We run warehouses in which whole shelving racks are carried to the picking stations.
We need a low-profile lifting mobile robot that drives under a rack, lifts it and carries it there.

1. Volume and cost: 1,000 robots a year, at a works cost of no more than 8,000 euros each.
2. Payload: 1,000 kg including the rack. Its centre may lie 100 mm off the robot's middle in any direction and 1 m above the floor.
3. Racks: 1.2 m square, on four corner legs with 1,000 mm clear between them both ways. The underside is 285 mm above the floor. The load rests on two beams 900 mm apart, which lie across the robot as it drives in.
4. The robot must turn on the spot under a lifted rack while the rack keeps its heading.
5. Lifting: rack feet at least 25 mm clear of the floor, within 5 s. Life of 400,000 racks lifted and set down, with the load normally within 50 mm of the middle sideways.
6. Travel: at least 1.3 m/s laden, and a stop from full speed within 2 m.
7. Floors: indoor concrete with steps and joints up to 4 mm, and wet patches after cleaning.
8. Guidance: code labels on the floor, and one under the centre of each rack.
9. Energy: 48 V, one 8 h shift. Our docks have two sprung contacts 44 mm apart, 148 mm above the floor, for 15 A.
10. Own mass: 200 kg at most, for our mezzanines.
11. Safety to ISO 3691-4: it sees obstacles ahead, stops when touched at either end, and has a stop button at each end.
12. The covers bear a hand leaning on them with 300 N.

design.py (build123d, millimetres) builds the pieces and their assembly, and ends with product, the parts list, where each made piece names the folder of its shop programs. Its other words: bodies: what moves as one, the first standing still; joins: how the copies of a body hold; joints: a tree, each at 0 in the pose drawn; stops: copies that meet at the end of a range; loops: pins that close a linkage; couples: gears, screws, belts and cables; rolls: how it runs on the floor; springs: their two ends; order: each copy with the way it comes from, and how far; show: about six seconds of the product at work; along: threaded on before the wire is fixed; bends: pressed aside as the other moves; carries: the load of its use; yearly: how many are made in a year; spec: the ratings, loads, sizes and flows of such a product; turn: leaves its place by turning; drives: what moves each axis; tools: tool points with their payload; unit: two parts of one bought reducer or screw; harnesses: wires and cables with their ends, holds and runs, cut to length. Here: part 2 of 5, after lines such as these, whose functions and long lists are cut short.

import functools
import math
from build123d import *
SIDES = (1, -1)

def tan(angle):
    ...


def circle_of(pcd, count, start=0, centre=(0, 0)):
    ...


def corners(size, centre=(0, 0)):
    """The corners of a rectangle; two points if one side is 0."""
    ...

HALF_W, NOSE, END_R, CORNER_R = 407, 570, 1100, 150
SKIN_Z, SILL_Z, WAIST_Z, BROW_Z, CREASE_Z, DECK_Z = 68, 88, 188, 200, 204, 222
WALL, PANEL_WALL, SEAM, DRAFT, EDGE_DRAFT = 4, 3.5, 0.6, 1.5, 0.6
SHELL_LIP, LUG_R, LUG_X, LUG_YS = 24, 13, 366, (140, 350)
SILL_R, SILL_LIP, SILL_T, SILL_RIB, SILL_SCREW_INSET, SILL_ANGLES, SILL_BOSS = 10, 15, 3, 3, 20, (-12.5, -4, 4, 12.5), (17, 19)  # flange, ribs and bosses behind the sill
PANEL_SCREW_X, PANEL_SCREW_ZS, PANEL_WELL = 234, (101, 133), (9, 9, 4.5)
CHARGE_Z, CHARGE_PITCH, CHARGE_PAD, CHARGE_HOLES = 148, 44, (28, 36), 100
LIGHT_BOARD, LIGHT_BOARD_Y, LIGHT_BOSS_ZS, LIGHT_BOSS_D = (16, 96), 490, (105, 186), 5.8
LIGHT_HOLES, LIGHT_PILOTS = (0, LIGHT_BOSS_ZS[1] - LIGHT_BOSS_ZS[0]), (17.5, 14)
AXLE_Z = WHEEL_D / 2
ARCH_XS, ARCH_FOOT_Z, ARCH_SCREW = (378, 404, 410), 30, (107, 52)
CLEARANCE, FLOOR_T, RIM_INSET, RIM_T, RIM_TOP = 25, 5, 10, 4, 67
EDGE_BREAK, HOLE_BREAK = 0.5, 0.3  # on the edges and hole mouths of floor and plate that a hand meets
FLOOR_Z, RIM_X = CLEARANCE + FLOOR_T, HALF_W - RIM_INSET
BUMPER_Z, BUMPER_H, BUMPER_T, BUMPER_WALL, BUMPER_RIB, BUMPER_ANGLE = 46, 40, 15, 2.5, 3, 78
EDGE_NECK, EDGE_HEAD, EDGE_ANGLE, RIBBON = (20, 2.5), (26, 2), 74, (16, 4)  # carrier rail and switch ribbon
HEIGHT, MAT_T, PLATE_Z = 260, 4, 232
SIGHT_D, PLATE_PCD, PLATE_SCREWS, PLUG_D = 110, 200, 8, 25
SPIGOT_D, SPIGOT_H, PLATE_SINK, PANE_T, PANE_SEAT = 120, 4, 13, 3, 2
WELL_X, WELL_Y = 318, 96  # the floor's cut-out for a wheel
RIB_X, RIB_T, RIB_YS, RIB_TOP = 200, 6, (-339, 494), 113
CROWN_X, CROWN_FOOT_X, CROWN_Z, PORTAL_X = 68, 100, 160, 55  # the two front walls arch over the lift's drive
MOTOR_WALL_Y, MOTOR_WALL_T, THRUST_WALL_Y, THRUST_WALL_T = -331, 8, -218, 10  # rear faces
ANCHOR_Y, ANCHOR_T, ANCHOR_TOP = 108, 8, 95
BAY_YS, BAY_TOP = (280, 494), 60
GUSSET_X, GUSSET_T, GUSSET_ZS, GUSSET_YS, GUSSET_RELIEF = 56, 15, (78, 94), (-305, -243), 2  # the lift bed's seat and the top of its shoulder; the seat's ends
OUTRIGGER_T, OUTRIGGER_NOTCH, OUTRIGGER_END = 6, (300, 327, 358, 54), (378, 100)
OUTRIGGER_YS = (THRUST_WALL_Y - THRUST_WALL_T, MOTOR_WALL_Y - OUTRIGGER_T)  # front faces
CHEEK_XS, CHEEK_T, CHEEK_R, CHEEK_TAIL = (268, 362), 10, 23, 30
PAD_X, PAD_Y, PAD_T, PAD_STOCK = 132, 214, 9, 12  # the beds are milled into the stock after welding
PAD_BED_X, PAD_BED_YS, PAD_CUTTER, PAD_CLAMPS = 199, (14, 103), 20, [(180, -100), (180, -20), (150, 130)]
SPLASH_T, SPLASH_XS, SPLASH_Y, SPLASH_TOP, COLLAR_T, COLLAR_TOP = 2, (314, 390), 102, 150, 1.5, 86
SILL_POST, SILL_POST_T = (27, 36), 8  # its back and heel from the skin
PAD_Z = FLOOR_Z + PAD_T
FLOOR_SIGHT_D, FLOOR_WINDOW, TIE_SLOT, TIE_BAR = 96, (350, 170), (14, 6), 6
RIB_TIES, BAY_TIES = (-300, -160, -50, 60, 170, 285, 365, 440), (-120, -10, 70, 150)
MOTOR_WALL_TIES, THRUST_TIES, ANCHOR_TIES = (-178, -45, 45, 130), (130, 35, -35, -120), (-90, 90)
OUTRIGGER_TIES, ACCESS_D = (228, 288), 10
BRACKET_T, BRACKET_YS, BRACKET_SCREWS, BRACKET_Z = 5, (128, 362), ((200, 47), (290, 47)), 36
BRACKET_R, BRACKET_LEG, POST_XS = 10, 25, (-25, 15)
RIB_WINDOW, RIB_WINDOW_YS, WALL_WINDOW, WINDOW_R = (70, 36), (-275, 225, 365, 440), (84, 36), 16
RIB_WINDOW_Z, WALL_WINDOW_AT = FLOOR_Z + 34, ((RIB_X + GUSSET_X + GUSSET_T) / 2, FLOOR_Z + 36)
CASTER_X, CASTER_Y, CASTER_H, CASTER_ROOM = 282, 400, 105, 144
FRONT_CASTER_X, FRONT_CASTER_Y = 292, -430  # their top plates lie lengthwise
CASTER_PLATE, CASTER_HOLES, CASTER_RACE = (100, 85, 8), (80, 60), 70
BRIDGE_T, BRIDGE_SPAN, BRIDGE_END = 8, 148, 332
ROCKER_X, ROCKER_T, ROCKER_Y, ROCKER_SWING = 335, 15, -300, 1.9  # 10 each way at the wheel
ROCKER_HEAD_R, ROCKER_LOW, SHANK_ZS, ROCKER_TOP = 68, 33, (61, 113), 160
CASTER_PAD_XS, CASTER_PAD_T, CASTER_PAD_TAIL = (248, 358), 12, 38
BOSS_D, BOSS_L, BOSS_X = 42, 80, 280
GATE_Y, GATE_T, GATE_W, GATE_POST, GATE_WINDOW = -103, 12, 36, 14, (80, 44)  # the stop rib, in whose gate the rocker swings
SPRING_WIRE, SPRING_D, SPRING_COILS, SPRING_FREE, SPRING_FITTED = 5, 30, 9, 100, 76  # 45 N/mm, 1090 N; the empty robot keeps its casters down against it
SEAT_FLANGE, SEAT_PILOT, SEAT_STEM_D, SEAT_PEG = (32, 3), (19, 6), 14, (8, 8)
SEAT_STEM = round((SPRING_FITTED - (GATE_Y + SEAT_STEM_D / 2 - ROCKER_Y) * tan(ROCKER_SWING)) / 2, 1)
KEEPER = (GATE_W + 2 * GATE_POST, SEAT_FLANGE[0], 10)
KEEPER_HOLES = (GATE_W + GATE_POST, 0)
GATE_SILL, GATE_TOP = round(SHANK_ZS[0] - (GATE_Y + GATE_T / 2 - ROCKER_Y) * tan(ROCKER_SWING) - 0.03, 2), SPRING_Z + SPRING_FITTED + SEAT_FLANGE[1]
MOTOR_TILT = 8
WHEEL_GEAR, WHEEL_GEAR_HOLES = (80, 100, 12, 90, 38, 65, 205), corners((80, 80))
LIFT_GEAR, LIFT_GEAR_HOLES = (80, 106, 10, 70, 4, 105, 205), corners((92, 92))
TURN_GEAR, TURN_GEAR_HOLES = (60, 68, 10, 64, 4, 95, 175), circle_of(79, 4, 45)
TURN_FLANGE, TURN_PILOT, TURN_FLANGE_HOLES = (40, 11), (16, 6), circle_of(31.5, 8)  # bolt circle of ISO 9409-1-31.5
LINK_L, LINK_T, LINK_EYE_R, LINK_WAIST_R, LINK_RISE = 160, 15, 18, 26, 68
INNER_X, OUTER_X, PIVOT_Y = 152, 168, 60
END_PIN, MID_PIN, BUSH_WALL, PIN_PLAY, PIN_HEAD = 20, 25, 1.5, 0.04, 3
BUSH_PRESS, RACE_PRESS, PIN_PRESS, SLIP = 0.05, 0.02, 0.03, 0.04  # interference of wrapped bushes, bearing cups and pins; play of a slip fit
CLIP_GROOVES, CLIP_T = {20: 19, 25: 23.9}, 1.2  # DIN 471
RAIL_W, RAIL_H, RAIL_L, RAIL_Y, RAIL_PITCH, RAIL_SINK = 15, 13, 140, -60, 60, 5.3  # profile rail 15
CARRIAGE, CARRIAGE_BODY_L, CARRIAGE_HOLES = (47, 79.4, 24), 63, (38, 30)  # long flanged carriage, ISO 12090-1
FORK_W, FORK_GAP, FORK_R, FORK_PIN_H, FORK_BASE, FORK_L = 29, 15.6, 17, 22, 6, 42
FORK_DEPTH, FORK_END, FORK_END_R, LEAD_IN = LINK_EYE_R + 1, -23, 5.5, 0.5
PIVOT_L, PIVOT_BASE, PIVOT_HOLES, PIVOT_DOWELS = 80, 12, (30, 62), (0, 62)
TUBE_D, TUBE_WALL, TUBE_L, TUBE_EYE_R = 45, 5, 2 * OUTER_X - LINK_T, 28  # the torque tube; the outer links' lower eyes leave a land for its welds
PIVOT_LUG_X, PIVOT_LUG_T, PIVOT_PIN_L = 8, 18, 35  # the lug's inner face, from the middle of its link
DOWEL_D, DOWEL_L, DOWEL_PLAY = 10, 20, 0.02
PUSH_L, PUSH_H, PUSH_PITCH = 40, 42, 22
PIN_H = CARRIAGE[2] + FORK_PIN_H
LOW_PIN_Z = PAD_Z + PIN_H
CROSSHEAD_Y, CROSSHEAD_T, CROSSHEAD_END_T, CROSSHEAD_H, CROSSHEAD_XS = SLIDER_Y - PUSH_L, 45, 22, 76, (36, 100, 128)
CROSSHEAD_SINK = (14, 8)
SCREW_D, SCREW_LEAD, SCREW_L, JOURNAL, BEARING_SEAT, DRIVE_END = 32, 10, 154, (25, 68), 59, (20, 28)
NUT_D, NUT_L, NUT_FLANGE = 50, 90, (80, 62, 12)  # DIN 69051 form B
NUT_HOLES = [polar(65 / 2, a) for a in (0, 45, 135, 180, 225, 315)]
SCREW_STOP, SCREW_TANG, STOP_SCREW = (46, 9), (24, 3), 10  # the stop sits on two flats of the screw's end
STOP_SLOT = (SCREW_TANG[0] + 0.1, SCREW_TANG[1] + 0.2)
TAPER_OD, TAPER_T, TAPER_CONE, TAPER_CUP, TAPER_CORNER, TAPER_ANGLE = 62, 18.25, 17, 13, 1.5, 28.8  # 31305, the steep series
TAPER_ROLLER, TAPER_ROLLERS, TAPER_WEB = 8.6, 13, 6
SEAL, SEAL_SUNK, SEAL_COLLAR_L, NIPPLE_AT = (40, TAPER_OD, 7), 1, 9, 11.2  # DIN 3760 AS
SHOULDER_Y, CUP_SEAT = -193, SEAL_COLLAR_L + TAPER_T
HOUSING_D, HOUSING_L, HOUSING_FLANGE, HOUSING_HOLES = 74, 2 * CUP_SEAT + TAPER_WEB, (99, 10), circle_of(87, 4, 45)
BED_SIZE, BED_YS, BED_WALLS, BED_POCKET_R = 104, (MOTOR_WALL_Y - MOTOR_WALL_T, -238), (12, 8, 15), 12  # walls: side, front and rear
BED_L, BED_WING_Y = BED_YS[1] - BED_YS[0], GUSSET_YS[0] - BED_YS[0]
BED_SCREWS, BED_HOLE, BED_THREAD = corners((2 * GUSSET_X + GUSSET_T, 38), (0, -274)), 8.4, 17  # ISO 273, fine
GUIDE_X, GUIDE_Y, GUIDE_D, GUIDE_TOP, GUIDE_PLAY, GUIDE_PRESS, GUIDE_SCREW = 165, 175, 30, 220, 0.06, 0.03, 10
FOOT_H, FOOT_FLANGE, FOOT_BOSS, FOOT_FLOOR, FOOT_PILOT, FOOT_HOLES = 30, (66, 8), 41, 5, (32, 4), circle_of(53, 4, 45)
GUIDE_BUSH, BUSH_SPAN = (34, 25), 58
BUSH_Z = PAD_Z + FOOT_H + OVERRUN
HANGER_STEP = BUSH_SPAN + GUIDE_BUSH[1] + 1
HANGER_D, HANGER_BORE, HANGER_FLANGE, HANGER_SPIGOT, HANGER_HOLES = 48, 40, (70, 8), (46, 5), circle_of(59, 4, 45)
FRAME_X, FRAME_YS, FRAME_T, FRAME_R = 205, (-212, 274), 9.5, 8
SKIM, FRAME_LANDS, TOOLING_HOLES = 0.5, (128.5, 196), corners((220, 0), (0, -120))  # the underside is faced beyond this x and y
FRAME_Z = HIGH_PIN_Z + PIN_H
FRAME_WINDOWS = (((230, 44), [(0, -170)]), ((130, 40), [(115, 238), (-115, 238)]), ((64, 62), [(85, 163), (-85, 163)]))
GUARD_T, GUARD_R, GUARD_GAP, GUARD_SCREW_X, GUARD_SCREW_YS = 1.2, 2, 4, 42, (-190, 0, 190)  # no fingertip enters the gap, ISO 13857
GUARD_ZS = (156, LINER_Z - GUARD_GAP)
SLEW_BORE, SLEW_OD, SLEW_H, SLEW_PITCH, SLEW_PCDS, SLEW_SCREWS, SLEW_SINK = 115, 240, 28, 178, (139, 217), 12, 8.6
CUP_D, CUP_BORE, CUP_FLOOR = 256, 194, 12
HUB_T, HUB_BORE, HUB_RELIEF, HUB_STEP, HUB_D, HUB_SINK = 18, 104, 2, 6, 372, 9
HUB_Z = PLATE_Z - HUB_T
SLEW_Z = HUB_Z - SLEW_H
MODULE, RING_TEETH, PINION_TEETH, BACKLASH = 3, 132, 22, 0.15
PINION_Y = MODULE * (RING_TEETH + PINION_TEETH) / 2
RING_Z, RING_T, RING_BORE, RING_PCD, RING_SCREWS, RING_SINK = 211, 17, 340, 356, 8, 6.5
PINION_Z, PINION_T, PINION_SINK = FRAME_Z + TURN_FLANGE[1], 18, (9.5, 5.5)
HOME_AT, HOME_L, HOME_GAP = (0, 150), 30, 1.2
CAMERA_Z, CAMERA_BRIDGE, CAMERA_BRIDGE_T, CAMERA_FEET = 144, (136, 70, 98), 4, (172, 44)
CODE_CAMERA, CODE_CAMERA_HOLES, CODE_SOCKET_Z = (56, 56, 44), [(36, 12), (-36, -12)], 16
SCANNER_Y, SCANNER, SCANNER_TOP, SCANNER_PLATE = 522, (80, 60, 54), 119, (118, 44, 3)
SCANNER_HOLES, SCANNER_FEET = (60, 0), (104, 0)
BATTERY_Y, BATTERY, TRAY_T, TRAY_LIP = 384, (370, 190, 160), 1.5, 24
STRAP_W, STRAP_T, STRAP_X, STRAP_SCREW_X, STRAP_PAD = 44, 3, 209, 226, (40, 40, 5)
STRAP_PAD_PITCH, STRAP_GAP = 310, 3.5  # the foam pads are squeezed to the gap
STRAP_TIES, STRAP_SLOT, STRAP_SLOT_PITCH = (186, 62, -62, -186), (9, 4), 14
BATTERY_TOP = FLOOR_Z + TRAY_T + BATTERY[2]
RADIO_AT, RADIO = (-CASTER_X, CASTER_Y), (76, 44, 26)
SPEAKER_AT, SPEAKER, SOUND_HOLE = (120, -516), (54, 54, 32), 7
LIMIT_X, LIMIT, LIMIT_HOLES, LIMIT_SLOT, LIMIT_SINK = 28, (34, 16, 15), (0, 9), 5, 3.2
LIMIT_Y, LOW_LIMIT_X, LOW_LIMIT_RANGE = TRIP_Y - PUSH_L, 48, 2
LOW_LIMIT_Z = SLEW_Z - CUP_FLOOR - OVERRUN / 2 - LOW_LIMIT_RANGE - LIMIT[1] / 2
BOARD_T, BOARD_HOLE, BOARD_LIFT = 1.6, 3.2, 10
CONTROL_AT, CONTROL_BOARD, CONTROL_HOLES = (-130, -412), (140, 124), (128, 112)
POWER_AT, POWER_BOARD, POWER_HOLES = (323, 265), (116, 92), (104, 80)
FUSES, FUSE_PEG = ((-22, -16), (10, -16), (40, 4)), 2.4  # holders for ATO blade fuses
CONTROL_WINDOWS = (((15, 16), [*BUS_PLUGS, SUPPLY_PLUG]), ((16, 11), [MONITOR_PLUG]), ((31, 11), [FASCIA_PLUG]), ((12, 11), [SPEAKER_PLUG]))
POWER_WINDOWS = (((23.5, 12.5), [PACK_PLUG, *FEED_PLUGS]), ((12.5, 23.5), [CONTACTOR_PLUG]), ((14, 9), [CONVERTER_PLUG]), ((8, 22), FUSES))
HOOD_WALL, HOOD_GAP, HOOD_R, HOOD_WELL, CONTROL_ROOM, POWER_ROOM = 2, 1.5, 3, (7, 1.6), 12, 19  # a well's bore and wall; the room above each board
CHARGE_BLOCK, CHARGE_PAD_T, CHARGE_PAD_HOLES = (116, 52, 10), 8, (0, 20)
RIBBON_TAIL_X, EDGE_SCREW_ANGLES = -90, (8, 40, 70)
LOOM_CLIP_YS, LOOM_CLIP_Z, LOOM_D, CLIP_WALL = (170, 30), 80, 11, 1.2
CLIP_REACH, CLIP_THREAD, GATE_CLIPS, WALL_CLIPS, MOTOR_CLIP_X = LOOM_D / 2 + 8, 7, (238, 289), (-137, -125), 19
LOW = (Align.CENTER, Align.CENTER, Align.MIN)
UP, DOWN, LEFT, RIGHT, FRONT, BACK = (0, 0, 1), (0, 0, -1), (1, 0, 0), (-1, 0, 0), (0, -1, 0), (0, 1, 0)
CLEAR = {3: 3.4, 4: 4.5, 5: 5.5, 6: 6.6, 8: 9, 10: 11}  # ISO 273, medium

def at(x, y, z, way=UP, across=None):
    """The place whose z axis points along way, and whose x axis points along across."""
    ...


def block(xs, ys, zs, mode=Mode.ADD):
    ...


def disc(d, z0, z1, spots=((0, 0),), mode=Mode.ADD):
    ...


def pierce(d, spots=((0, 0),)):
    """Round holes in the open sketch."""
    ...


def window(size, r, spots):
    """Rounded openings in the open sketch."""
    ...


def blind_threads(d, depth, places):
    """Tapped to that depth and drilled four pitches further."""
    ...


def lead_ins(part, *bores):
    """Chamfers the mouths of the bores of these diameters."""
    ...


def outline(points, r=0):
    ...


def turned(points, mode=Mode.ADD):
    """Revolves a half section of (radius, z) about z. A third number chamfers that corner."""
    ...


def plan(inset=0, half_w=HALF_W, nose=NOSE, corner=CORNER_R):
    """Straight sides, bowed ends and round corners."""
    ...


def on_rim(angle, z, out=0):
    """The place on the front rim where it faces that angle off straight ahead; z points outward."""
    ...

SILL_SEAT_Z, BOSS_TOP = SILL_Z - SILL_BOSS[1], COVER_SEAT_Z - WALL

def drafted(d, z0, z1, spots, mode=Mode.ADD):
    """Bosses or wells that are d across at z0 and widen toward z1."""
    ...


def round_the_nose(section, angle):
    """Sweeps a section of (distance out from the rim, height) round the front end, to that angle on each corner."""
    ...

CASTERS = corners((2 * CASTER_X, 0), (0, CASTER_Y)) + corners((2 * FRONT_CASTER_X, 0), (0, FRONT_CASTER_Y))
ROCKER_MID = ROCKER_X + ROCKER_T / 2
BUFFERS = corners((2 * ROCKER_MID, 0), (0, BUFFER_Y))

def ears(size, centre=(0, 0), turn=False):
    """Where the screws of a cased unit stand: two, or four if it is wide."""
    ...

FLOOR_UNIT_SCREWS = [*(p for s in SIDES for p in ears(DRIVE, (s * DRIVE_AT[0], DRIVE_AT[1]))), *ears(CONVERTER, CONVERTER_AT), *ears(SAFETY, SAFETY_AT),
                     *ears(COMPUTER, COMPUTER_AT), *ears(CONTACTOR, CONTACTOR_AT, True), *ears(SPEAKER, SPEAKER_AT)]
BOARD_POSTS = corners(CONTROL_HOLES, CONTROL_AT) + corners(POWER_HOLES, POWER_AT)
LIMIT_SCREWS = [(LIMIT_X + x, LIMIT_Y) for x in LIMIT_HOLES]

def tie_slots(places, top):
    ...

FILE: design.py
def folded(points, t, r=None):
    """The section of a bent sheet about its middle line."""
    with BuildSketch() as section:
        with BuildLine():
            FilletPolyline(*points, radius=(r or t) + t / 2)
        trace(line_width=t)
    return section.sketch


def open_edges(face):
    """The outline of a plate's face, then its openings that are larger than a screw's hole."""
    return [face.outer_wire(), *(wire for wire in face.inner_wires() if wire.length > math.pi * max(CLEAR.values()))]


def make_floor_plate():
    """Every edge of the underside is broken; above, rim and collars are welded flush with the edges."""
    with BuildPart() as floor:
        with BuildSketch():
            add(plan(RIM_INSET))
            window((2 * (HALF_W - WELL_X) + 40, 2 * WELL_Y), 12, corners((2 * HALF_W + 40, 0)))
            window(FLOOR_WINDOW, 15, [(0, BATTERY_Y)])  # closed by the battery tray
            pierce(CASTER_ROOM, CASTERS)
            pierce(FLOOR_SIGHT_D)
            pierce(SOUND_HOLE, [SPEAKER_AT, *circle_of(28, 6, 0, SPEAKER_AT)])
            pierce(3, BOARD_POSTS + LIMIT_SCREWS)
            pierce(4, FLOOR_UNIT_SCREWS + corners(CAMERA_FEET))
            pierce(5, corners(SCANNER_FEET, (0, -SCANNER_Y)))
            pierce(8, BUFFERS)
            pierce(CLEAR[6], [(s * x, y) for s in SIDES for x, y in PAD_CLAMPS])  # to screw the weldment to the mill's table
        extrude(amount=FLOOR_T)
        chamfer([e for wire in open_edges(floor.faces().sort_by(Axis.Z)[0]) for e in wire.edges()], EDGE_BREAK)
        chamfer([e for e in floor.edges().filter_by(GeomType.CIRCLE).group_by(Axis.Z)[0] if 2 * e.radius < max(CLEAR.values())], HOLE_BREAK)
    return floor.part


def edge_screws(z, out):
    return [on_rim(s * angle, z, out) for s in SIDES for angle in EDGE_SCREW_ANGLES]


def make_rim():
    """A rolled flat from wheel to wheel round one end; z = 0 is the floor that the robot stands on."""
    with BuildPart() as rim:
        with BuildSketch(Plane.XY.offset(FLOOR_Z)):
            add(plan(RIM_INSET))
            add(plan(RIM_INSET + RIM_T), mode=Mode.SUBTRACT)
            split(bisect_by=Plane.XZ.offset(WELL_Y))
        extrude(amount=RIM_TOP - FLOOR_Z)
        for d, spots in ((CLEAR[5], BRACKET_SCREWS), (4, [ARCH_SCREW])):
            with Locations(*[at(0, -y, z, LEFT) for y, z in spots]):
                Cylinder(d / 2, 2 * HALF_W, mode=Mode.SUBTRACT)
        with Locations(*edge_screws(BUMPER_Z, 0)):
            Cylinder(2, 4 * RIM_T, mode=Mode.SUBTRACT)
        with Locations(at(RIBBON_TAIL_X, -NOSE, BUMPER_Z, FRONT)):
            Cylinder(4.5, 60, mode=Mode.SUBTRACT)
    return rim.part


def make_main_rib():
    with BuildPart() as rib:
        with BuildSketch():
            add(outline([(RIB_YS[0], FLOOR_Z), (RIB_YS[1], FLOOR_Z), (RIB_YS[1], RIB_TOP), (RIB_YS[0], RIB_TOP)]))
            tie_slots(RIB_TIES, RIB_TOP)
            window(RIB_WINDOW, WINDOW_R, [(y, RIB_WINDOW_Z) for y in RIB_WINDOW_YS])
            pierce(4, [(y, LOOM_CLIP_Z) for y in LOOM_CLIP_YS])
        extrude(amount=RIB_T)
    return rib.part


def wall_top(x):
    return CROWN_Z if abs(x) < CROWN_X else RIB_TOP


def crowned_wall(t, portal_r, ties, clips=(), windows=()):
    """The lift's drive passes freely through its portal, whose feet the welded floor plate ties together: 135 MPa at the rated load, 230 with the lift stalled."""
    half = [(RIB_X, FLOOR_Z), (RIB_X, RIB_TOP), (CROWN_FOOT_X, RIB_TOP), (CROWN_X, CROWN_Z)]
    with BuildPart() as wall:
        with BuildSketch() as flat:
            add(outline(half + [(-x, z) for x, z in half[::-1]]))
            fillet([v for v in flat.vertices() if abs(v.X) < RIB_X], WINDOW_R)
            if windows:
                window(WALL_WINDOW, WINDOW_R, windows)
            window((2 * PORTAL_X, 2 * (LOW_PIN_Z + PORTAL_X)), portal_r, [(0, 0)])
            pierce(t, [(x, RIB_TOP - TIE_BAR - t / 2) for x in ties if abs(x) > CROWN_FOOT_X])
            pierce(ACCESS_D, corners((2 * INNER_X, 0), (0, LOW_PIN_Z + PUSH_PITCH / 2)))  # for a driver, to the crosshead's upper screws
        extrude(amount=t)
        if clips:
            blind_threads(4, CLIP_THREAD, [at(x, RIB_TOP, t / 2, BACK) for x in clips])
    return wall.part


def make_motor_wall():
    return crowned_wall(MOTOR_WALL_T, 6, MOTOR_WALL_TIES, WALL_CLIPS)


def make_thrust_wall():
    return crowned_wall(THRUST_WALL_T, HOUSING_FLANGE[0] / 2, THRUST_TIES, windows=[(s * WALL_WINDOW_AT[0], WALL_WINDOW_AT[1]) for s in SIDES])


def make_anchor_wall():
    """It straddles the lift pads behind their beds, and its post carries the lower limit switch."""
    notch, top = FLOOR_Z + PAD_STOCK + 0.5, LOW_LIMIT_Z + 6
    half = [(PAD_X - 0.5, FLOOR_Z), (PAD_X - 0.5, notch), (RIB_X, notch), (RIB_X, ANCHOR_TOP)]
    near, far = LOW_LIMIT_X - 8, LOW_LIMIT_X + LIMIT[0] / 2
    with BuildPart() as wall:
        with BuildSketch():
            add(outline(half + [(far, ANCHOR_TOP), (far, top), (near, top), (near, ANCHOR_TOP)] + [(-x, z) for x, z in half[::-1]]))
            window((130, 30), 14, [(0, FLOOR_Z + 28)])
            pierce(11, [(x, ANCHOR_TOP - TIE_BAR - 5.5) for x in ANCHOR_TIES])
            pierce(3, [(LOW_LIMIT_X + x, LOW_LIMIT_Z) for x in LIMIT_HOLES])
        extrude(amount=ANCHOR_T)
    return wall.part


def make_bay_rib():
    with BuildPart() as rib:
        with BuildSketch():
            add(outline([(-RIB_X, FLOOR_Z), (RIB_X, FLOOR_Z), (RIB_X, BAY_TOP), (-RIB_X, BAY_TOP)]))
            tie_slots(BAY_TIES, BAY_TOP)
        extrude(amount=RIB_T)
    return rib.part


def gusset_outline(stock=0):
    """Drawn in (y, z), with that stock on seat and shoulder."""
    front, back, (shoulder, end), (seat, top) = MOTOR_WALL_Y, THRUST_WALL_Y - THRUST_WALL_T, GUSSET_YS, GUSSET_ZS
    return outline([(front, FLOOR_Z), (back, FLOOR_Z), (back, seat - GUSSET_RELIEF), (end, seat - GUSSET_RELIEF), (end, seat + stock),
                    (shoulder + stock, seat + stock), (shoulder + stock, top), (front, top)])


def make_gusset():
    """Carries a wing of the lift bed. Seat and shoulder are milled from above with the rails' beds; the shoulder takes the screw's thrust at the screw's height."""
    with BuildPart() as gusset:
        extrude(gusset_outline(), GUSSET_T, UP)
        blind_threads(8, BED_THREAD, [at(y, GUSSET_ZS[0], GUSSET_T / 2, BACK) for x, y in BED_SCREWS if x > 0])
    return gusset.part


def make_outrigger():
    """Two tie a rocker's cheeks to the main rib, in line with the front walls; the rocker swings in their notches."""
    root, (shoulder, near, far, sill), (end, top) = RIB_X + RIB_T, OUTRIGGER_NOTCH, OUTRIGGER_END
    with BuildPart() as rib:
        with BuildSketch() as flat:
            add(outline([(root, FLOOR_Z), (end, FLOOR_Z), (end, top), (far, top), (far, sill), (near, sill), (shoulder, RIB_TOP), (root, RIB_TOP)]))
            fillet(flat.vertices().filter_by_position(Axis.Y, sill, sill), 8)
            tie_slots(OUTRIGGER_TIES, RIB_TOP)
        extrude(amount=OUTRIGGER_T)
    return rib.part


def make_stop_rib():
    """The rocker drops as far as the sill of its gate, and its spring stands between the posts."""
    root, near, far = RIB_X + RIB_T, ROCKER_MID - GATE_W / 2, ROCKER_MID + GATE_W / 2
    with BuildPart() as rib:
        with BuildSketch() as flat:
            add(outline([(root, FLOOR_Z), (far + GATE_POST, FLOOR_Z), (far + GATE_POST, GATE_TOP), (far, GATE_TOP), (far, GATE_SILL), (near, GATE_SILL),
                         (near, GATE_TOP), (near - GATE_POST, GATE_TOP), (near - GATE_POST, RIB_TOP), (root, RIB_TOP)]))
            fillet(flat.vertices().filter_by_position(Axis.Y, GATE_SILL - 1, GATE_SILL + 1), 4)
            window(GATE_WINDOW, WINDOW_R, [((root + near - GATE_POST) / 2 + 4, (FLOOR_Z + RIB_TOP) / 2 - 4)])
        extrude(amount=GATE_T)
        blind_threads(4, CLIP_THREAD, [at(x, RIB_TOP, GATE_T / 2, BACK) for x in GATE_CLIPS])
        blind_threads(6, 22, [at(x, GATE_TOP, GATE_T / 2, BACK) for x, _ in corners(KEEPER_HOLES, (ROCKER_MID, 0))])
    return rib.part


def make_rocker_keeper():
    """Bridges the gate over the spring. With the rocker on the sill, its screws catch before the spring bears."""
    with BuildPart() as keeper:
        with BuildSketch():
            RectangleRounded(*KEEPER[:2], 10)
            pierce(CLEAR[6], corners(KEEPER_HOLES))
            pierce(SEAT_PEG[0])
        extrude(amount=KEEPER[2])
    return keeper.part


def make_splash_wall():
    """Stands behind a wheel, between its tread and the electrics."""
    with BuildPart() as wall:
        block(SPLASH_XS, (FLOOR_Z, SPLASH_TOP), (0, SPLASH_T))
        fillet(wall.edges().filter_by(Axis.Z).group_by(Axis.Y)[-1], 6)
    return wall.part


def make_caster_collar():
    """A ring round a front caster's opening; the rear casters are walled in by their bridges."""
    with BuildPart() as collar:
        with BuildSketch():
            Circle(CASTER_ROOM / 2 + COLLAR_T)
            pierce(CASTER_ROOM)
        extrude(amount=COLLAR_TOP - FLOOR_Z)
    return collar.part


def make_sill_post():
    """Stands inside the rim and carries a boss of the shell's sill, low enough for the battery to slide out over it; x runs inward from the skin."""
    (back, heel), rim = SILL_POST, RIM_INSET + RIM_T + 0.2
    with BuildPart() as post:
        extrude(outline([(rim, FLOOR_Z), (heel, FLOOR_Z), (back, SILL_SEAT_Z), (rim, SILL_SEAT_Z)]), SILL_POST_T, UP)
        blind_threads(4, 10, [at(SILL_SCREW_INSET, SILL_SEAT_Z, SILL_POST_T / 2, BACK)])
    return post.part


def make_rocker_cheek():
    """About the rocker's pin; it spans from one outrigger to the other."""
    front, back, foot = MOTOR_WALL_Y - ROCKER_Y, OUTRIGGER_YS[0] - ROCKER_Y, FLOOR_Z - AXLE_Z
    with BuildPart() as cheek:
        with BuildSketch():
            add(outline([(front, foot), (back, foot), (back, foot + CHEEK_TAIL), (CHEEK_R / 2, CHEEK_R), (-CHEEK_R / 2, CHEEK_R), (front, OUTRIGGER_END[1] - AXLE_Z)]))
            pierce(MID_PIN)
        extrude(amount=CHEEK_T)
        lead_ins(cheek, MID_PIN)
    return cheek.part


def make_caster_bridge():
    """About a rear caster's swivel, z = 0 on the caster's plate."""
    half, foot = (BRIDGE_SPAN + BRIDGE_T) / 2, FLOOR_Z - CASTER_H
    section = folded([(-half, foot), (-half, BRIDGE_T / 2), (half, BRIDGE_T / 2), (half, foot)], BRIDGE_T, 10)
    with BuildPart() as bridge:
        extrude(Plane.YZ.offset(RIB_X + RIB_T - CASTER_X) * section, BRIDGE_END - RIB_X - RIB_T, LEFT)
        disc(8, 0, BRIDGE_T, corners(CASTER_HOLES), Mode.SUBTRACT)
        disc(4, 0, BRIDGE_T, ears(RADIO, turn=True), Mode.SUBTRACT)
        disc(6, 0, BRIDGE_T, [(STRAP_SCREW_X - CASTER_X, 0)], Mode.SUBTRACT)
    return bridge.part


def rail_holes(x):
    return [(x, RAIL_Y + k * RAIL_PITCH) for k in (-1, 0, 1)]


def make_lift_pad():
    """The left bed of one scissor and two guide posts. The rail lies against its bed's edge, the feet have pilots and the pivot lug has dowels."""
    posts, edge, (near, far) = corners((0, 2 * GUIDE_Y), (GUIDE_X, 0)), INNER_X + RAIL_W / 2, PAD_BED_YS
    with BuildPart() as pad:
        with BuildSketch():
            add(outline([(PAD_X, THRUST_WALL_Y), (RIB_X, THRUST_WALL_Y), (RIB_X, PAD_Y), (PAD_X, PAD_Y)]))
            pierce(4, rail_holes(INNER_X))
            pierce(6, [(x + u, y + v) for x, y in posts for u, v in FOOT_HOLES])
            pierce(8, corners(PIVOT_HOLES, (OUTER_X, PIVOT_Y)))
            pierce(DOWEL_D, corners(PIVOT_DOWELS, (OUTER_X, PIVOT_Y)))
            pierce(FOOT_PILOT[0], posts)
            pierce(CLEAR[6], PAD_CLAMPS)
        extrude(amount=PAD_STOCK)
        with BuildSketch(Plane.XY.offset(PAD_T)) as beds:
            add(outline([(0, -GUIDE_Y), (edge, -GUIDE_Y), (edge, near), (PAD_BED_X, near), (PAD_BED_X, far), (0, far)]))
            fillet(beds.vertices().group_by(Axis.X)[-1], PAD_CUTTER / 2)
            for x, y in posts:
                SlotCenterPoint((PAD_X, y), (x, y), 2 * (PAD_BED_X - x))
        extrude(amount=PAD_STOCK, mode=Mode.SUBTRACT)
    return pad.part


def make_right_lift_pad():
    with BuildPart() as pad:
        mirror(make_lift_pad(), Plane.YZ)
    return pad.part


def make_panel_bracket():
    """An upright flat behind an end panel; it takes a palm on the stop button, and the dock."""
    with BuildPart() as bracket:
        block(POST_XS, (FLOOR_Z, PANEL_SCREW_ZS[1] + 10), (0, BRACKET_T))
        disc(4, 0, BRACKET_T, [(0, z) for z in PANEL_SCREW_ZS], Mode.SUBTRACT)
    return bracket.part


def make_shell_bracket():
    """Stands inside the rim and carries a shell's lugs."""
    web, top, mid = RIM_X - RIM_T - BRACKET_T / 2, WAIST_Z - WALL - BRACKET_T / 2, sum(BRACKET_YS) / 2
    length = BRACKET_YS[1] - BRACKET_YS[0]
    with BuildPart() as bracket:
        extrude(Plane.XZ * folded([(web, BRACKET_Z), (web, top), (LUG_X - 16, top)], BRACKET_T, BRACKET_R), length / 2, both=True)
        with BuildSketch(Plane.YZ):
            with Locations((0, (RIM_TOP + top - 3 * BRACKET_R) / 2)):
                RectangleRounded(length - 2 * BRACKET_LEG, top - 3 * BRACKET_R - RIM_TOP, 15)
            with Locations(*[(y - mid, z) for y, z in BRACKET_SCREWS]):
                Circle(2.5)
        extrude(amount=HALF_W, mode=Mode.SUBTRACT)
        disc(5, SILL_Z, WAIST_Z, [(LUG_X, y - mid) for y in LUG_YS], Mode.SUBTRACT)
    return bracket.part


def edge_section():
    (neck, rise), (head, t) = EDGE_NECK, EDGE_HEAD
    half = [(0, neck / 2), (rise, neck / 2), (rise, head / 2), (rise + t, head / 2)]
    return half + [(u, -v) for u, v in half[::-1]]


def countersinks(d, places):
    """Seats of ISO 10642 screws whose heads lie flush at these places."""
    with Locations(*places):
        CounterSinkHole(CLEAR[d] / 2, 1.12 * d, 12, 90)


def make_bumper_rail():
    """A bent T section; the bumper's lips hook behind its head."""
    with BuildPart() as rail:
        add(round_the_nose(outline(edge_section()), EDGE_ANGLE))
        countersinks(4, edge_screws(0, EDGE_NECK[1] + EDGE_HEAD[1]))
        with Locations(at(RIBBON_TAIL_X, -NOSE, 0, FRONT)):
            Cylinder(4.5, 60, mode=Mode.SUBTRACT)
    return rail.part


def make_battery_tray():
    with BuildPart() as tray:
        for plane, (span, width) in ((Plane.XZ, BATTERY[:2]), (Plane.YZ, BATTERY[1::-1])):
            half = span / 2 + 1.5 * TRAY_T
            extrude(plane * folded([(-half, TRAY_LIP), (-half, TRAY_T / 2), (half, TRAY_T / 2), (half, TRAY_LIP)], TRAY_T), width / 2 - 4, both=True)
    return tray.part


def make_battery_strap():
    """z = 0 lies on the caster bridges."""
    top = BATTERY_TOP + STRAP_GAP + STRAP_T / 2 - RIB_TOP
    half = [(STRAP_SCREW_X + 10, STRAP_T / 2), (STRAP_X, STRAP_T / 2), (STRAP_X, top)]
    with BuildPart() as strap:
        extrude(Plane.XZ * folded(half + [(-x, z) for x, z in half[::-1]], STRAP_T), STRAP_W / 2, both=True)
        disc(CLEAR[6], 0, STRAP_T, corners((2 * STRAP_SCREW_X, 0)), Mode.SUBTRACT)
        with BuildSketch():
            with Locations(*[p for x in STRAP_TIES for p in corners((0, STRAP_SLOT_PITCH), (x, 0))]):  # for the ties of the main switch's lead
                SlotOverall(*STRAP_SLOT)
        extrude(amount=HEIGHT, mode=Mode.SUBTRACT)
    return strap.part


def make_strap_pad():
    with BuildPart() as pad:
        with BuildSketch():
            RectangleRounded(*STRAP_PAD[:2], 5)
        extrude(amount=STRAP_PAD[2])
    return pad.part


def make_camera_bridge():
    (span, width, reach), t = CAMERA_BRIDGE, CAMERA_BRIDGE_T
    top = CAMERA_Z - FLOOR_Z
    half = [(reach, t / 2), (span / 2, t / 2), (span / 2, top - t / 2)]
    with BuildPart() as bridge:
        extrude(Plane.XZ * folded(half + [(-x, z) for x, z in half[::-1]], t, 5), width / 2, both=True)
        disc(CLEAR[4], 0, t, corners(CAMERA_FEET), Mode.SUBTRACT)
        disc(4, top - t, top, [(s * x, y) for s in SIDES for x, y in CODE_CAMERA_HOLES], Mode.SUBTRACT)
    return bridge.part


def make_scanner_plate():
    with BuildPart() as plate:
        with BuildSketch():
            RectangleRounded(*SCANNER_PLATE[:2], 6)
            with Locations(*corners(SCANNER_FEET)):  # slots, to set the scanner's heading
                SlotCenterToCenter(4, CLEAR[5], rotation=90, mode=Mode.SUBTRACT)
        extrude(amount=SCANNER_PLATE[2])
        countersinks(3, [at(x, y, 0, DOWN) for x, y in corners(SCANNER_HOLES)])
    return plate.part


CHARGE_SCREWS = [p for s in SIDES for p in corners(CHARGE_PAD_HOLES, (s * CHARGE_PITCH / 2, 0))]


def make_charge_block():
    with BuildPart() as carrier:
        with BuildSketch():
            RectangleRounded(*CHARGE_BLOCK[:2], 5)
            pierce(CLEAR[5], CHARGE_SCREWS)
            pierce(4, corners((CHARGE_HOLES, 0)))
        extrude(amount=CHARGE_BLOCK[2])
    return carrier.part


def make_charge_contact():
    with BuildPart() as contact:
        with BuildSketch():
            RectangleRounded(*CHARGE_PAD, 3)
            pierce(5, corners(CHARGE_PAD_HOLES))
        extrude(amount=CHARGE_PAD_T)
    return contact.part


def bare_board(size, holes, pegs=()):
    with BuildPart() as board:
        with BuildSketch():
            Rectangle(*size)
            pierce(BOARD_HOLE, corners(holes))
            if pegs:
                pierce(FUSE_PEG, pegs)
        extrude(amount=BOARD_T)
    return board.part


def make_control_board():
    return bare_board(CONTROL_BOARD, CONTROL_HOLES)


def make_power_board():
    return bare_board(POWER_BOARD, POWER_HOLES, FUSES)

def make_light_board():
    return bare_board(LIGHT_BOARD, LIGHT_HOLES)


def hood_body(size, holes, room, wall=0):
    """The outside of a board's hood as one solid, or what lies a wall inside it; z = 0 lies on the board."""
    (bore, well), grow = HOOD_WELL, HOOD_GAP + HOOD_WALL - wall
    roof, skirt = room + HOOD_WALL - wall, BOARD_LIFT + BOARD_T - SEAM
    with BuildPart() as body:
        with BuildSketch(Plane.XY.offset(roof)):
            RectangleRounded(*(v + 2 * grow for v in size), HOOD_R + HOOD_WALL - wall)
        extrude(amount=-roof - skirt, taper=-DRAFT)
        fillet(body.edges().group_by(Axis.Z)[-1], HOOD_R - wall)
        drafted(bore + 2 * well if wall else bore, 0 if wall else well, room + 2 * HOOD_WALL, corners(holes), Mode.SUBTRACT)
    return body.part


def board_hood(size, holes, room, windows):
    """Its skirt comes down to the floor plate, the board's screws hold it in four wells, and only plugs and fuses stand in its windows."""
    with BuildPart() as hood:
        add(hood_body(size, holes, room))
        add(hood_body(size, holes, room, HOOD_WALL), mode=Mode.SUBTRACT)
        with BuildSketch():
            for opening, spots in windows:
                with Locations(*spots):
                    RectangleRounded(*opening, 1)
            with Locations(*corners(holes)):
                Circle(CLEAR[3] / 2)
        extrude(amount=room + HOOD_WALL, mode=Mode.SUBTRACT)
    return hood.part


def make_control_hood():
    return board_hood(CONTROL_BOARD, CONTROL_HOLES, CONTROL_ROOM, CONTROL_WINDOWS)


def make_power_hood():
    return board_hood(POWER_BOARD, POWER_HOLES, POWER_ROOM, POWER_WINDOWS)


# ======== Rockers

def make_rocker_arm():
    """Drawn in (y, z): the gearmotor's seat, the shank that runs through the gate, the pivot, and the deep neck that the offset caster twists."""
    r, pad, nose, (low, high) = ROCKER_HEAD_R, CASTER_H + CASTER_PAD_T, FRONT_CASTER_Y - CASTER_PLATE[0] / 2, SHANK_ZS
    knee = nose + CASTER_PLATE[0]
    belly = [(r, ROCKER_LOW), (-r, ROCKER_LOW), (-WELL_Y + 10, low), (ROCKER_Y - 35, low), (knee, CASTER_H), (nose, CASTER_H)]
    back = [(nose, pad + 12), (knee - 30, ROCKER_TOP), (knee + 20, ROCKER_TOP), (ROCKER_Y + 50, high), (-r - 12, high), (-r + 12, AXLE_Z + 60), (r, AXLE_Z + 60)]
    with BuildPart() as arm:
        with BuildSketch():
            add(outline(belly + back, 7))
            with Locations(Location((0, AXLE_Z), MOTOR_TILT)):
                pierce(WHEEL_GEAR[3])
                pierce(CLEAR[8], WHEEL_GEAR_HOLES)
            pierce(BOSS_D + 0.2, [(ROCKER_Y, AXLE_Z)])
            with Locations((FRONT_CASTER_Y, CASTER_H)):  # the pad's notch
                Rectangle(CASTER_PLATE[0], 2 * CASTER_PAD_T, mode=Mode.SUBTRACT)
        extrude(amount=ROCKER_T)
        lead_ins(arm, WHEEL_GEAR[3])
        with Locations(at(GATE_Y, high, ROCKER_T / 2, BACK)):
            Hole(SEAT_PEG[0] / 2, SEAT_PEG[1] + 4)
    return arm.part


def make_caster_pad():
    """It is welded all round into the notch under the rocker's nose; its tail runs back along the flank to where the arm is deepest."""
    (near, far), flank, half = (x - FRONT_CASTER_X for x in CASTER_PAD_XS), ROCKER_X - FRONT_CASTER_X, CASTER_PLATE[0] / 2
    with BuildPart() as pad:
        with BuildSketch() as flat:
            add(outline([(near, -half), (far, -half), (far, half), (flank, half), (flank, half + CASTER_PAD_TAIL), (flank - 20, half + CASTER_PAD_TAIL), (near, half)]))
            fillet([v for v in flat.vertices() if abs(v.X - flank) > 1], 6)
            pierce(8, corners(CASTER_HOLES[::-1]))
        extrude(amount=CASTER_PAD_T)
    return pad.part


def ring(bore, d, length, edge=0):
    with BuildPart() as tube:
        turned([(*p, edge) if edge else p for p in ((bore / 2, 0), (d / 2, 0), (d / 2, length), (bore / 2, length))])
    return tube.part


def make_rocker_boss():
    return ring(MID_PIN + 2 * BUSH_WALL, BOSS_D, BOSS_L, 1)


def make_rocker_spring():
    return ring(SPRING_D - 2 * SPRING_WIRE, SPRING_D, SPRING_FITTED)


def make_spring_seat():
    """One is pressed into the rocker and one into the keeper; their stems meet inside the spring as the bump stop."""
    (flange, t), (pilot, h), peg, stem = SEAT_FLANGE, SEAT_PILOT, (SEAT_PEG[0] + PIN_PRESS) / 2, SEAT_STEM_D / 2
    with BuildPart() as seat:
        turned([(0, -SEAT_PEG[1]), (peg, -SEAT_PEG[1], 0.5), (peg, 0), (flange / 2, 0), (flange / 2, t), (pilot / 2, t), (pilot / 2, t + h),
                (stem, t + 2 * h), (stem, t + SEAT_STEM), (0, t + SEAT_STEM)])
    return seat.part


PIN_GRIPS = {"end": FORK_W + 0.2, "middle": OUTER_X - INNER_X + LINK_T + 0.3, "rocker": CHEEK_XS[1] + CHEEK_T - CHEEK_XS[0] + 0.8}


def pin(d, grip, seat=None):
    """A slip fit, with its head under z = 0 and a DIN 471 groove. A seat (bore, length) is a thicker step under the head, which is pressed in."""
    r, root, slot = (d - PIN_PLAY) / 2, CLIP_GROOVES[d] / 2, grip + CLIP_T + 0.1
    bore, length = seat or (d, 0)
    step = [((bore + PIN_PRESS) / 2, z) for z in (0, length)] if seat else []
    with BuildPart() as shaft:
        turned([(0, -PIN_HEAD), (bore / 2 + 3, -PIN_HEAD, 0.5), (bore / 2 + 3, 0), *step, (r, length),
                (r, grip), (root, grip), (root, slot), (r, slot), (r, slot + 2.7, 1), (0, slot + 2.7)])
    return shaft.part


def make_rocker_pin():
    return pin(MID_PIN, PIN_GRIPS["rocker"])


def make_end_pin():
    return pin(END_PIN, PIN_GRIPS["end"])


def make_middle_pin():
    return pin(MID_PIN, PIN_GRIPS["middle"], (MID_PIN + 2 * BUSH_WALL, LINK_T + 0.6))


# ======== Lift

def scissor_link(low_r, low_pin):
    """Three eyes along x; the lower one, of that radius and for that pin, lies toward +x."""
    ends = ((LINK_L / 2, low_r, low_pin), (-LINK_L / 2, LINK_EYE_R, END_PIN))
    low, high = flanks = [math.degrees(math.acos((LINK_WAIST_R - r) / x)) for x, r, _ in ends]
    with BuildPart() as link:
        with BuildSketch():
            with BuildLine():
                CenterArc((LINK_L / 2, 0), low_r, -low, 2 * low)
                CenterArc((-LINK_L / 2, 0), LINK_EYE_R, high, 360 - 2 * high)
                for s in SIDES:
                    CenterArc((0, 0), LINK_WAIST_R, s * low, s * (high - low))
                    for (x, r, _), flank in zip(ends, flanks):
                        Line(polar(LINK_WAIST_R, s * flank), Vector(x, 0) + polar(r, s * flank))
            make_face()
            pierce(MID_PIN + 2 * BUSH_WALL)
            for x, _, d in ends:
                pierce(d + 2 * BUSH_WALL, [(x, 0)])
        extrude(amount=LINK_T)
        lead_ins(link, MID_PIN + 2 * BUSH_WALL, END_PIN + 2 * BUSH_WALL)
    return link.part


def make_scissor_link():
    return scissor_link(LINK_EYE_R, END_PIN)


def make_outer_link():
    return scissor_link(TUBE_EYE_R, MID_PIN)


def make_torque_tube():
    """Fillet welded between the outer links, on their fixed pivots' axis, so that both scissors rise as one under a load that stands to one side. Their eyes vent it."""
    return ring(TUBE_D - 2 * TUBE_WALL, TUBE_D, TUBE_L)


def make_pivot_lug():
    """The fixed pivot of an outer link: one cheek, outboard toward +x, on a screwed and dowelled base."""
    with BuildPart() as lug:
        block((-CARRIAGE[0] / 2, PIVOT_LUG_X + PIVOT_LUG_T), (-PIVOT_L / 2, PIVOT_L / 2), (0, PIVOT_BASE))
        with BuildSketch(Plane.YZ.offset(PIVOT_LUG_X)):
            with Locations((0, PIN_H)):
                Rectangle(FORK_L, PIN_H - PIVOT_BASE, align=(Align.CENTER, Align.MAX))
                Circle(FORK_L / 2)
            pierce(MID_PIN, [(0, PIN_H)])
        extrude(amount=PIVOT_LUG_T)
        lead_ins(lug, MID_PIN)
        disc(CLEAR[8], 0, PIVOT_BASE, corners(PIVOT_HOLES), Mode.SUBTRACT)
        disc(DOWEL_D + DOWEL_PLAY, 0, PIVOT_BASE, corners(PIVOT_DOWELS), Mode.SUBTRACT)
    return lug.part


def make_pivot_pin():
    """Pressed into the lug up to its head, which lies under z = 0; the main rib keeps it from backing out."""
    head, seat, r = MID_PIN / 2 + 3, (MID_PIN + PIN_PRESS) / 2, (MID_PIN - PIN_PLAY) / 2
    with BuildPart() as shaft:
        turned([(0, -PIN_HEAD), (head, -PIN_HEAD, 0.5), (head, 0), (seat, 0), (seat, PIVOT_LUG_T), (r, PIVOT_LUG_T), (r, PIVOT_PIN_L, 1), (0, PIVOT_PIN_L)])
    return shaft.part


def fork(pin_h, base, length, holes, screw, tail=0):
    """Two cheeks on a base, for one link's eye; the pin lies along x. A tail runs forward to the crosshead."""
    front = -(tail or FORK_L / 2)
    with BuildPart() as clevis:
        block((-CARRIAGE[0] / 2, CARRIAGE[0] / 2), (min(front, -length / 2), length / 2), (0, base))
        with BuildSketch(Plane.YZ) as side:
            top = PUSH_H + 1 if tail else pin_h + FORK_R
            add(outline([(front, base), (FORK_L / 2, base), (FORK_L / 2, top), (front, top)]))
            fillet([v for v in side.vertices().group_by(Axis.Y)[-1] if v.X > 0 or not tail], FORK_R)
            pierce(END_PIN, [(0, pin_h)])
        extrude(amount=FORK_W / 2, both=True)
        lead_ins(clevis, END_PIN)
        with BuildSketch(Plane.XY.offset(pin_h - FORK_DEPTH)):
            with Locations((0, FORK_END + FORK_L if tail else 0)):
                RectangleRounded(FORK_GAP, 2 * FORK_L, FORK_END_R)
        extrude(amount=2 * pin_h, mode=Mode.SUBTRACT)
        disc(CLEAR[screw], 0, base, corners(holes), Mode.SUBTRACT)
    return clevis.part


def make_pivot_block():
    with BuildPart() as pivot:
        add(fork(PIN_H, PIVOT_BASE, PIVOT_L, PIVOT_HOLES, 8))
        disc(DOWEL_D + DOWEL_PLAY, 0, PIVOT_BASE, corners(PIVOT_DOWELS), Mode.SUBTRACT)
    return pivot.part


def make_slider_fork():
    return fork(FORK_PIN_H, FORK_BASE, FORK_L, CARRIAGE_HOLES, 5)


def make_push_bar():
    with BuildPart() as bar:
        add(fork(FORK_PIN_H, FORK_BASE, FORK_L, CARRIAGE_HOLES, 5, PUSH_L))
        with Locations(*[at(0, -PUSH_L, FORK_PIN_H + s * PUSH_PITCH / 2, FRONT) for s in SIDES]):
            Hole(4, PUSH_L / 2)
    return bar.part


def make_crosshead():
    """About the screw; z = 0 bears on the push bars and the nut's flange lies on top."""
    (crown, arm, step), end = CROSSHEAD_XS, INNER_X + FORK_W / 2
    quarter = [(crown, CROSSHEAD_H / 2), (arm, PUSH_H / 2), (end, PUSH_H / 2)]
    half = quarter + [(x, -y) for x, y in quarter[::-1]]
    with BuildPart() as beam:
        with BuildSketch():
            add(outline(half + [(-x, -y) for x, y in half], 4))
            pierce(NUT_D)
            pierce(CLEAR[8], corners((2 * INNER_X, PUSH_PITCH)))
        extrude(amount=CROSSHEAD_T)
        for s in SIDES:
            block((s * step, s * end), (-CROSSHEAD_H, CROSSHEAD_H), (CROSSHEAD_END_T, CROSSHEAD_T), Mode.SUBTRACT)
        disc(CROSSHEAD_SINK[0], CROSSHEAD_END_T - CROSSHEAD_SINK[1], CROSSHEAD_END_T, corners((2 * INNER_X, PUSH_PITCH)), Mode.SUBTRACT)
        lead_ins(beam, NUT_D)
        blind_threads(8, 16, [(x, y, CROSSHEAD_T) for x, y in NUT_HOLES])
    return beam.part


def make_lift_bed():
    """About the screw's axis, y = 0 on the motor's face. Its two seats, bored in line, take gearmotor and thrust housing; its wings lie on the gussets."""
    half, wing, (side, front, rear), (seat, top) = BED_SIZE / 2, GUSSET_X + GUSSET_T, BED_WALLS, (z - LOW_PIN_Z for z in GUSSET_ZS)
    with BuildPart() as bed:
        block((-half, half), (0, BED_L), (-half, half))
        block((-wing, wing), (BED_WING_Y, BED_L), (seat, top))
        with BuildSketch():  # the coupling's room
            with Locations((0, (BED_L + front - rear) / 2)):
                RectangleRounded(BED_SIZE - 2 * side, BED_L - front - rear, BED_POCKET_R)
        extrude(amount=half, both=True, mode=Mode.SUBTRACT)
        for d, place in ((LIFT_GEAR[3], at(0, 0, 0, FRONT)), (HOUSING_D, at(0, BED_L, 0, BACK))):
            with Locations(place):
                CounterSinkHole(d / 2, d / 2 + LEAD_IN, rear + BED_POCKET_R, 90)
        blind_threads(6, BED_THREAD, [at(x, 0, z, FRONT) for x, z in LIFT_GEAR_HOLES])
        with Locations(*[at(x, BED_L, z, BACK) for x, z in HOUSING_HOLES]):
            Hole(3, rear + BED_POCKET_R)
        disc(BED_HOLE, seat, top, [(x, y - BED_YS[0]) for x, y in BED_SCREWS], Mode.SUBTRACT)
    return bed.part


def make_thrust_housing():
    """z = 0 is its rear end, level with the screw's shoulder. Each bore takes a bearing cup and a lip seal; the flange bears on the lift bed."""
    (flange, t), r, seat, web = HOUSING_FLANGE, (HOUSING_D - SLIP) / 2, (TAPER_OD - RACE_PRESS) / 2, TAPER_OD / 2 - 7
    face = SHOULDER_Y - BED_YS[1]
    with BuildPart() as housing:
        turned([(seat, 0, 1), (r, 0, 1), (r, face - t), (flange / 2, face - t, 0.5), (flange / 2, face), (r, face), (r, HOUSING_L, 1), (seat, HOUSING_L, 1),
                (seat, CUP_SEAT + TAPER_WEB), (web, CUP_SEAT + TAPER_WEB), (web, CUP_SEAT), (seat, CUP_SEAT)])
        disc(CLEAR[6], face - t, face, HOUSING_HOLES, Mode.SUBTRACT)
        with Locations(at(0, r, NIPPLE_AT, BACK)):  # grease enters behind the rear seal and passes through both bearings
            Hole(3, r - web)
    return housing.part


def make_seal_collar():
    """Clamped on each side of the bearings; a seal's lip runs on it."""
    return ring(JOURNAL[0] + 0.05, SEAL[0], SEAL_COLLAR_L, LEAD_IN)


def make_screw_stop():
    """The lift's upper stop. The ball nut runs against it, so the stalled drive's force stays within the screw."""
    d, t = SCREW_STOP
    with BuildPart() as stop:
        disc(d, 0, t)
        Box(d, *STOP_SLOT, align=LOW, mode=Mode.SUBTRACT)
        countersinks(STOP_SCREW, [(0, 0, t)])
    return stop.part


def make_guide_post():
    length = GUIDE_TOP - PAD_Z - FOOT_FLOOR
    with BuildPart() as post:
        turned([(0, 0), (GUIDE_D / 2, 0, 1), (GUIDE_D / 2, length, 1), (0, length)])
        blind_threads(GUIDE_SCREW, 20, [at(0, 0, 0, DOWN)])
    return post.part


def make_guide_foot():
    """Its pilot stands in the lift pad, and its top is the lift's lower stop. The post is pressed in, and screwed to its floor."""
    (flange, t), (spigot, h), bore = FOOT_FLANGE, FOOT_PILOT, (GUIDE_D - GUIDE_PRESS) / 2
    pilot = (spigot - SLIP / 2) / 2
    with BuildPart() as foot:
        turned([(0, -h), (pilot, -h, 0.5), (pilot, 0), (flange / 2, 0), (flange / 2, t, 0.5), (FOOT_BOSS / 2, t), (FOOT_BOSS / 2, FOOT_H, 0.3),
                (bore, FOOT_H, 0.5), (bore, FOOT_FLOOR), (0, FOOT_FLOOR)])
        countersinks(GUIDE_SCREW, [at(0, 0, -h, DOWN)])
        disc(CLEAR[6], 0, t, FOOT_HOLES, Mode.SUBTRACT)
    return foot.part


def make_guide_housing():
    """Hangs under the lift frame; z = 0 is its lower end. A bush is pressed in from each end."""
    (flange, t), (spigot, h), seat = HANGER_FLANGE, HANGER_SPIGOT, FRAME_Z - BUSH_Z
    r, pilot = GUIDE_BUSH[0] / 2, (spigot - SLIP / 2) / 2
    with BuildPart() as housing:
        turned([(r, 0, 0.5), (HANGER_D / 2, 0, 1), (HANGER_D / 2, seat - t), (flange / 2, seat - t), (flange / 2, seat), (pilot, seat), (pilot, seat + h, 0.5),
                (HANGER_BORE / 2, seat + h), (HANGER_BORE / 2, HANGER_STEP), (r, HANGER_STEP, 0.5), (r, BUSH_SPAN), (r - 1, BUSH_SPAN), (r - 1, GUIDE_BUSH[1]), (r, GUIDE_BUSH[1])])
        disc(CLEAR[5], seat - t, seat, HANGER_HOLES, Mode.SUBTRACT)
    return housing.part


GUIDES = corners((2 * GUIDE_X, 2 * GUIDE_Y))
FRAME_MID, FRAME_L = sum(FRAME_YS) / 2, FRAME_YS[1] - FRAME_YS[0]


def guard_screws(out=0):
    """Where the left guard is screwed to the frame's edge, about the frame's middle and from its land."""
    return ([at(FRAME_X + out, y, FRAME_T / 2, LEFT) for y in GUARD_SCREW_YS]
            + [at(GUARD_SCREW_X, s * (FRAME_L / 2 + out), FRAME_T / 2, (0, s, 0)) for s in SIDES])


def round_guides(holes):
    return [(x + math.copysign(1, x) * u, y + v) for x, y in GUIDES for u, v in holes]


def make_lift_frame():
    """z = 0 is the faced land that carries rails, pivot blocks, guide housings and the turn motor."""
    with BuildPart() as frame:
        with BuildSketch(Plane.XY.offset(-SKIM)):
            with Locations((0, FRAME_MID)):
                RectangleRounded(2 * FRAME_X, FRAME_L, FRAME_R)
            for size, spots in FRAME_WINDOWS:
                window(size, 16, spots)
            pierce(CUP_D + 0.4)
            pierce(HANGER_SPIGOT[0], GUIDES)
            pierce(TURN_GEAR[3], [(0, PINION_Y)])
            pierce(4, rail_holes(OUTER_X) + rail_holes(-OUTER_X))
            pierce(5, round_guides(HANGER_HOLES))
            pierce(8, [HOME_AT, *(p for s in SIDES for p in corners(PIVOT_HOLES, (s * INNER_X, PIVOT_Y)))])
            pierce(DOWEL_D, [p for s in SIDES for p in corners(PIVOT_DOWELS, (s * INNER_X, PIVOT_Y))])
            pierce(CLEAR[10], TOOLING_HOLES)
        extrude(amount=FRAME_T + SKIM)
        for s in SIDES:
            block((s * FRAME_LANDS[0], s * FRAME_X), FRAME_YS, (-SKIM, 0), Mode.SUBTRACT)
        block((-FRAME_X, FRAME_X), (FRAME_LANDS[1], FRAME_YS[1]), (-SKIM, 0), Mode.SUBTRACT)
        lead_ins(frame, HANGER_SPIGOT[0], TURN_GEAR[3])
        countersinks(5, [(x, PINION_Y + y, FRAME_T) for x, y in TURN_GEAR_HOLES])
        blind_threads(4, 9, [Location((0, FRAME_MID), turn) * place for turn in (0, 180) for place in guard_screws()])
    return frame.part


def make_bearing_cup():
    """z = 0 is the slewing bearing's seat."""
    top, seat = FRAME_Z + FRAME_T - SLEW_Z, (SLEW_OD + SLIP) / 2
    with BuildPart() as cup:
        turned([(CUP_BORE / 2, -CUP_FLOOR), (CUP_D / 2, -CUP_FLOOR, 1), (CUP_D / 2, top), (seat, top, 1), (seat, 0), (CUP_BORE / 2, 0)])
        disc(8, -CUP_FLOOR, 0, circle_of(SLEW_PCDS[1], SLEW_SCREWS), Mode.SUBTRACT)
    return cup.part


def make_lift_guard():
    """Half of the band that shuts the gears in under the plate's liner, and closes the gap when the plate is up."""
    side, end = FRAME_X + GUARD_T / 2, (FRAME_L + GUARD_T) / 2
    section = folded([(1, -end), (side, -end), (side, end), (1, end)], GUARD_T, GUARD_R)
    with BuildPart() as guard:
        extrude(Plane.XY.offset(GUARD_ZS[0]) * section, GUARD_ZS[1] - GUARD_ZS[0], UP)
        with Locations(*[Pos(0, 0, FRAME_Z) * place for place in guard_screws(GUARD_T / 2)]):
            Cylinder(CLEAR[4] / 2, GUARD_T, mode=Mode.SUBTRACT)
    return guard.part


# ======== Turntable

def gear_outline(teeth):
    """Involute spur teeth of 20 degrees, one of them on +x."""
    pitch = MODULE * teeth / 2
    base, tip, root = pitch * math.cos(math.radians(20)), pitch + MODULE, pitch - 1.25 * MODULE

    def half_tooth(r):
        roll = math.acos(min(base / r, 1))
        return math.degrees((math.pi * MODULE / 2 - BACKLASH) / (2 * pitch) + tan(20) - math.radians(20) - math.tan(roll) + roll)

    start = max(base, root)
    radii = [start + (tip - start) * f for f in (0, 0.15, 0.4, 0.7, 1)]
    edges = []
    for k in range(teeth):
        mid = 360 * k / teeth
        for s in SIDES:
            edges.append(Edge.make_spline([Vector(polar(r, mid + s * half_tooth(r))) for r in radii]))
            if root < base:
                edges.append(Edge.make_line(*(polar(r, mid + s * half_tooth(base)) for r in (root, base))))
        for r, a, b in ((tip, -half_tooth(tip), half_tooth(tip)), (root, half_tooth(start), 360 / teeth - half_tooth(start))):
            edges.append(Edge.make_three_point_arc(*(polar(r, mid + turn) for turn in (a, (a + b) / 2, b))))
    return Face(Wire(edges))


def make_ring_gear():
    seat = HUB_Z + HUB_STEP - RING_Z
    with BuildPart() as gear:
        extrude(gear_outline(RING_TEETH), RING_T, UP)
        turned([(0, 0), (RING_BORE / 2, 0), (RING_BORE / 2, seat, 0.5), (HUB_D / 2, seat), (HUB_D / 2, RING_T), (0, RING_T)], Mode.SUBTRACT)
        disc(6, 0, seat, circle_of(RING_PCD, RING_SCREWS, 180 / RING_SCREWS), Mode.SUBTRACT)
    return gear.part


def make_pinion():
    """Eight screws of class 12.9 clamp it to the reducer's output flange: 190 N m by friction, against a peak of 67."""
    r = TURN_PILOT[0] / 2
    with BuildPart() as gear:
        extrude(gear_outline(PINION_TEETH), PINION_T, UP)
        turned([(0, 0), (r + LEAD_IN, 0), (r, LEAD_IN), (r, PINION_T), (0, PINION_T)], Mode.SUBTRACT)
        with Locations(*[(x, y, PINION_T) for x, y in TURN_FLANGE_HOLES]):
            CounterBoreHole(CLEAR[5] / 2, PINION_SINK[0] / 2, PINION_SINK[1])
    return gear.part


def make_plate_hub():
    """z = 0 lies on the slewing bearing's inner ring; pilots for the bearing, the ring gear and the plate."""
    bore, pilot, land, gear, spigot = HUB_BORE / 2, (SLEW_BORE - 0.04) / 2, SLEW_PITCH / 2 - 7, (RING_BORE - 0.08) / 2, (SPIGOT_D - 0.2) / 2
    rim = HUB_D / 2 - 0.5
    with BuildPart() as hub:
        turned([(bore, -SPIGOT_H), (pilot, -SPIGOT_H, 0.5), (pilot, 0), (land, 0), (land, HUB_RELIEF), (gear, HUB_RELIEF, 0.5), (gear, HUB_STEP), (rim, HUB_STEP, 0.5),
                (rim, HUB_T), (spigot, HUB_T), (spigot, HUB_T + SPIGOT_H, 1), (SIGHT_D / 2, HUB_T + SPIGOT_H, 1), (SIGHT_D / 2, PANE_SEAT), (bore, PANE_SEAT)])
        with Locations((0, 0, HUB_T)):
            with Locations(*circle_of(SLEW_PCDS[0], SLEW_SCREWS)):
                CounterBoreHole(CLEAR[8] / 2, 7, HUB_SINK)
            with Locations(*circle_of(RING_PCD, RING_SCREWS, 180 / RING_SCREWS)):
                CounterBoreHole(CLEAR[6] / 2, 5.5, RING_SINK)
        disc(10, 0, HUB_T, circle_of(PLATE_PCD, PLATE_SCREWS), Mode.SUBTRACT)
        disc(6, 0, HUB_T, [HOME_AT], Mode.SUBTRACT)  # a screw's head is the home sensor's target
    return hub.part


# ======== Bought parts, by their outsides

HEADS = {"ISO4762": {3: (5.5, 3), 4: (7, 4), 5: (8.5, 5), 6: (10, 6), 8: (13, 8), 10: (16, 10)},
         "ISO7380": {3: (5.7, 1.65), 4: (7.6, 2.2), 5: (9.5, 2.75), 6: (10.5, 3.3)}, "TAPPING": {2.9: (5.5, 2.4)}}
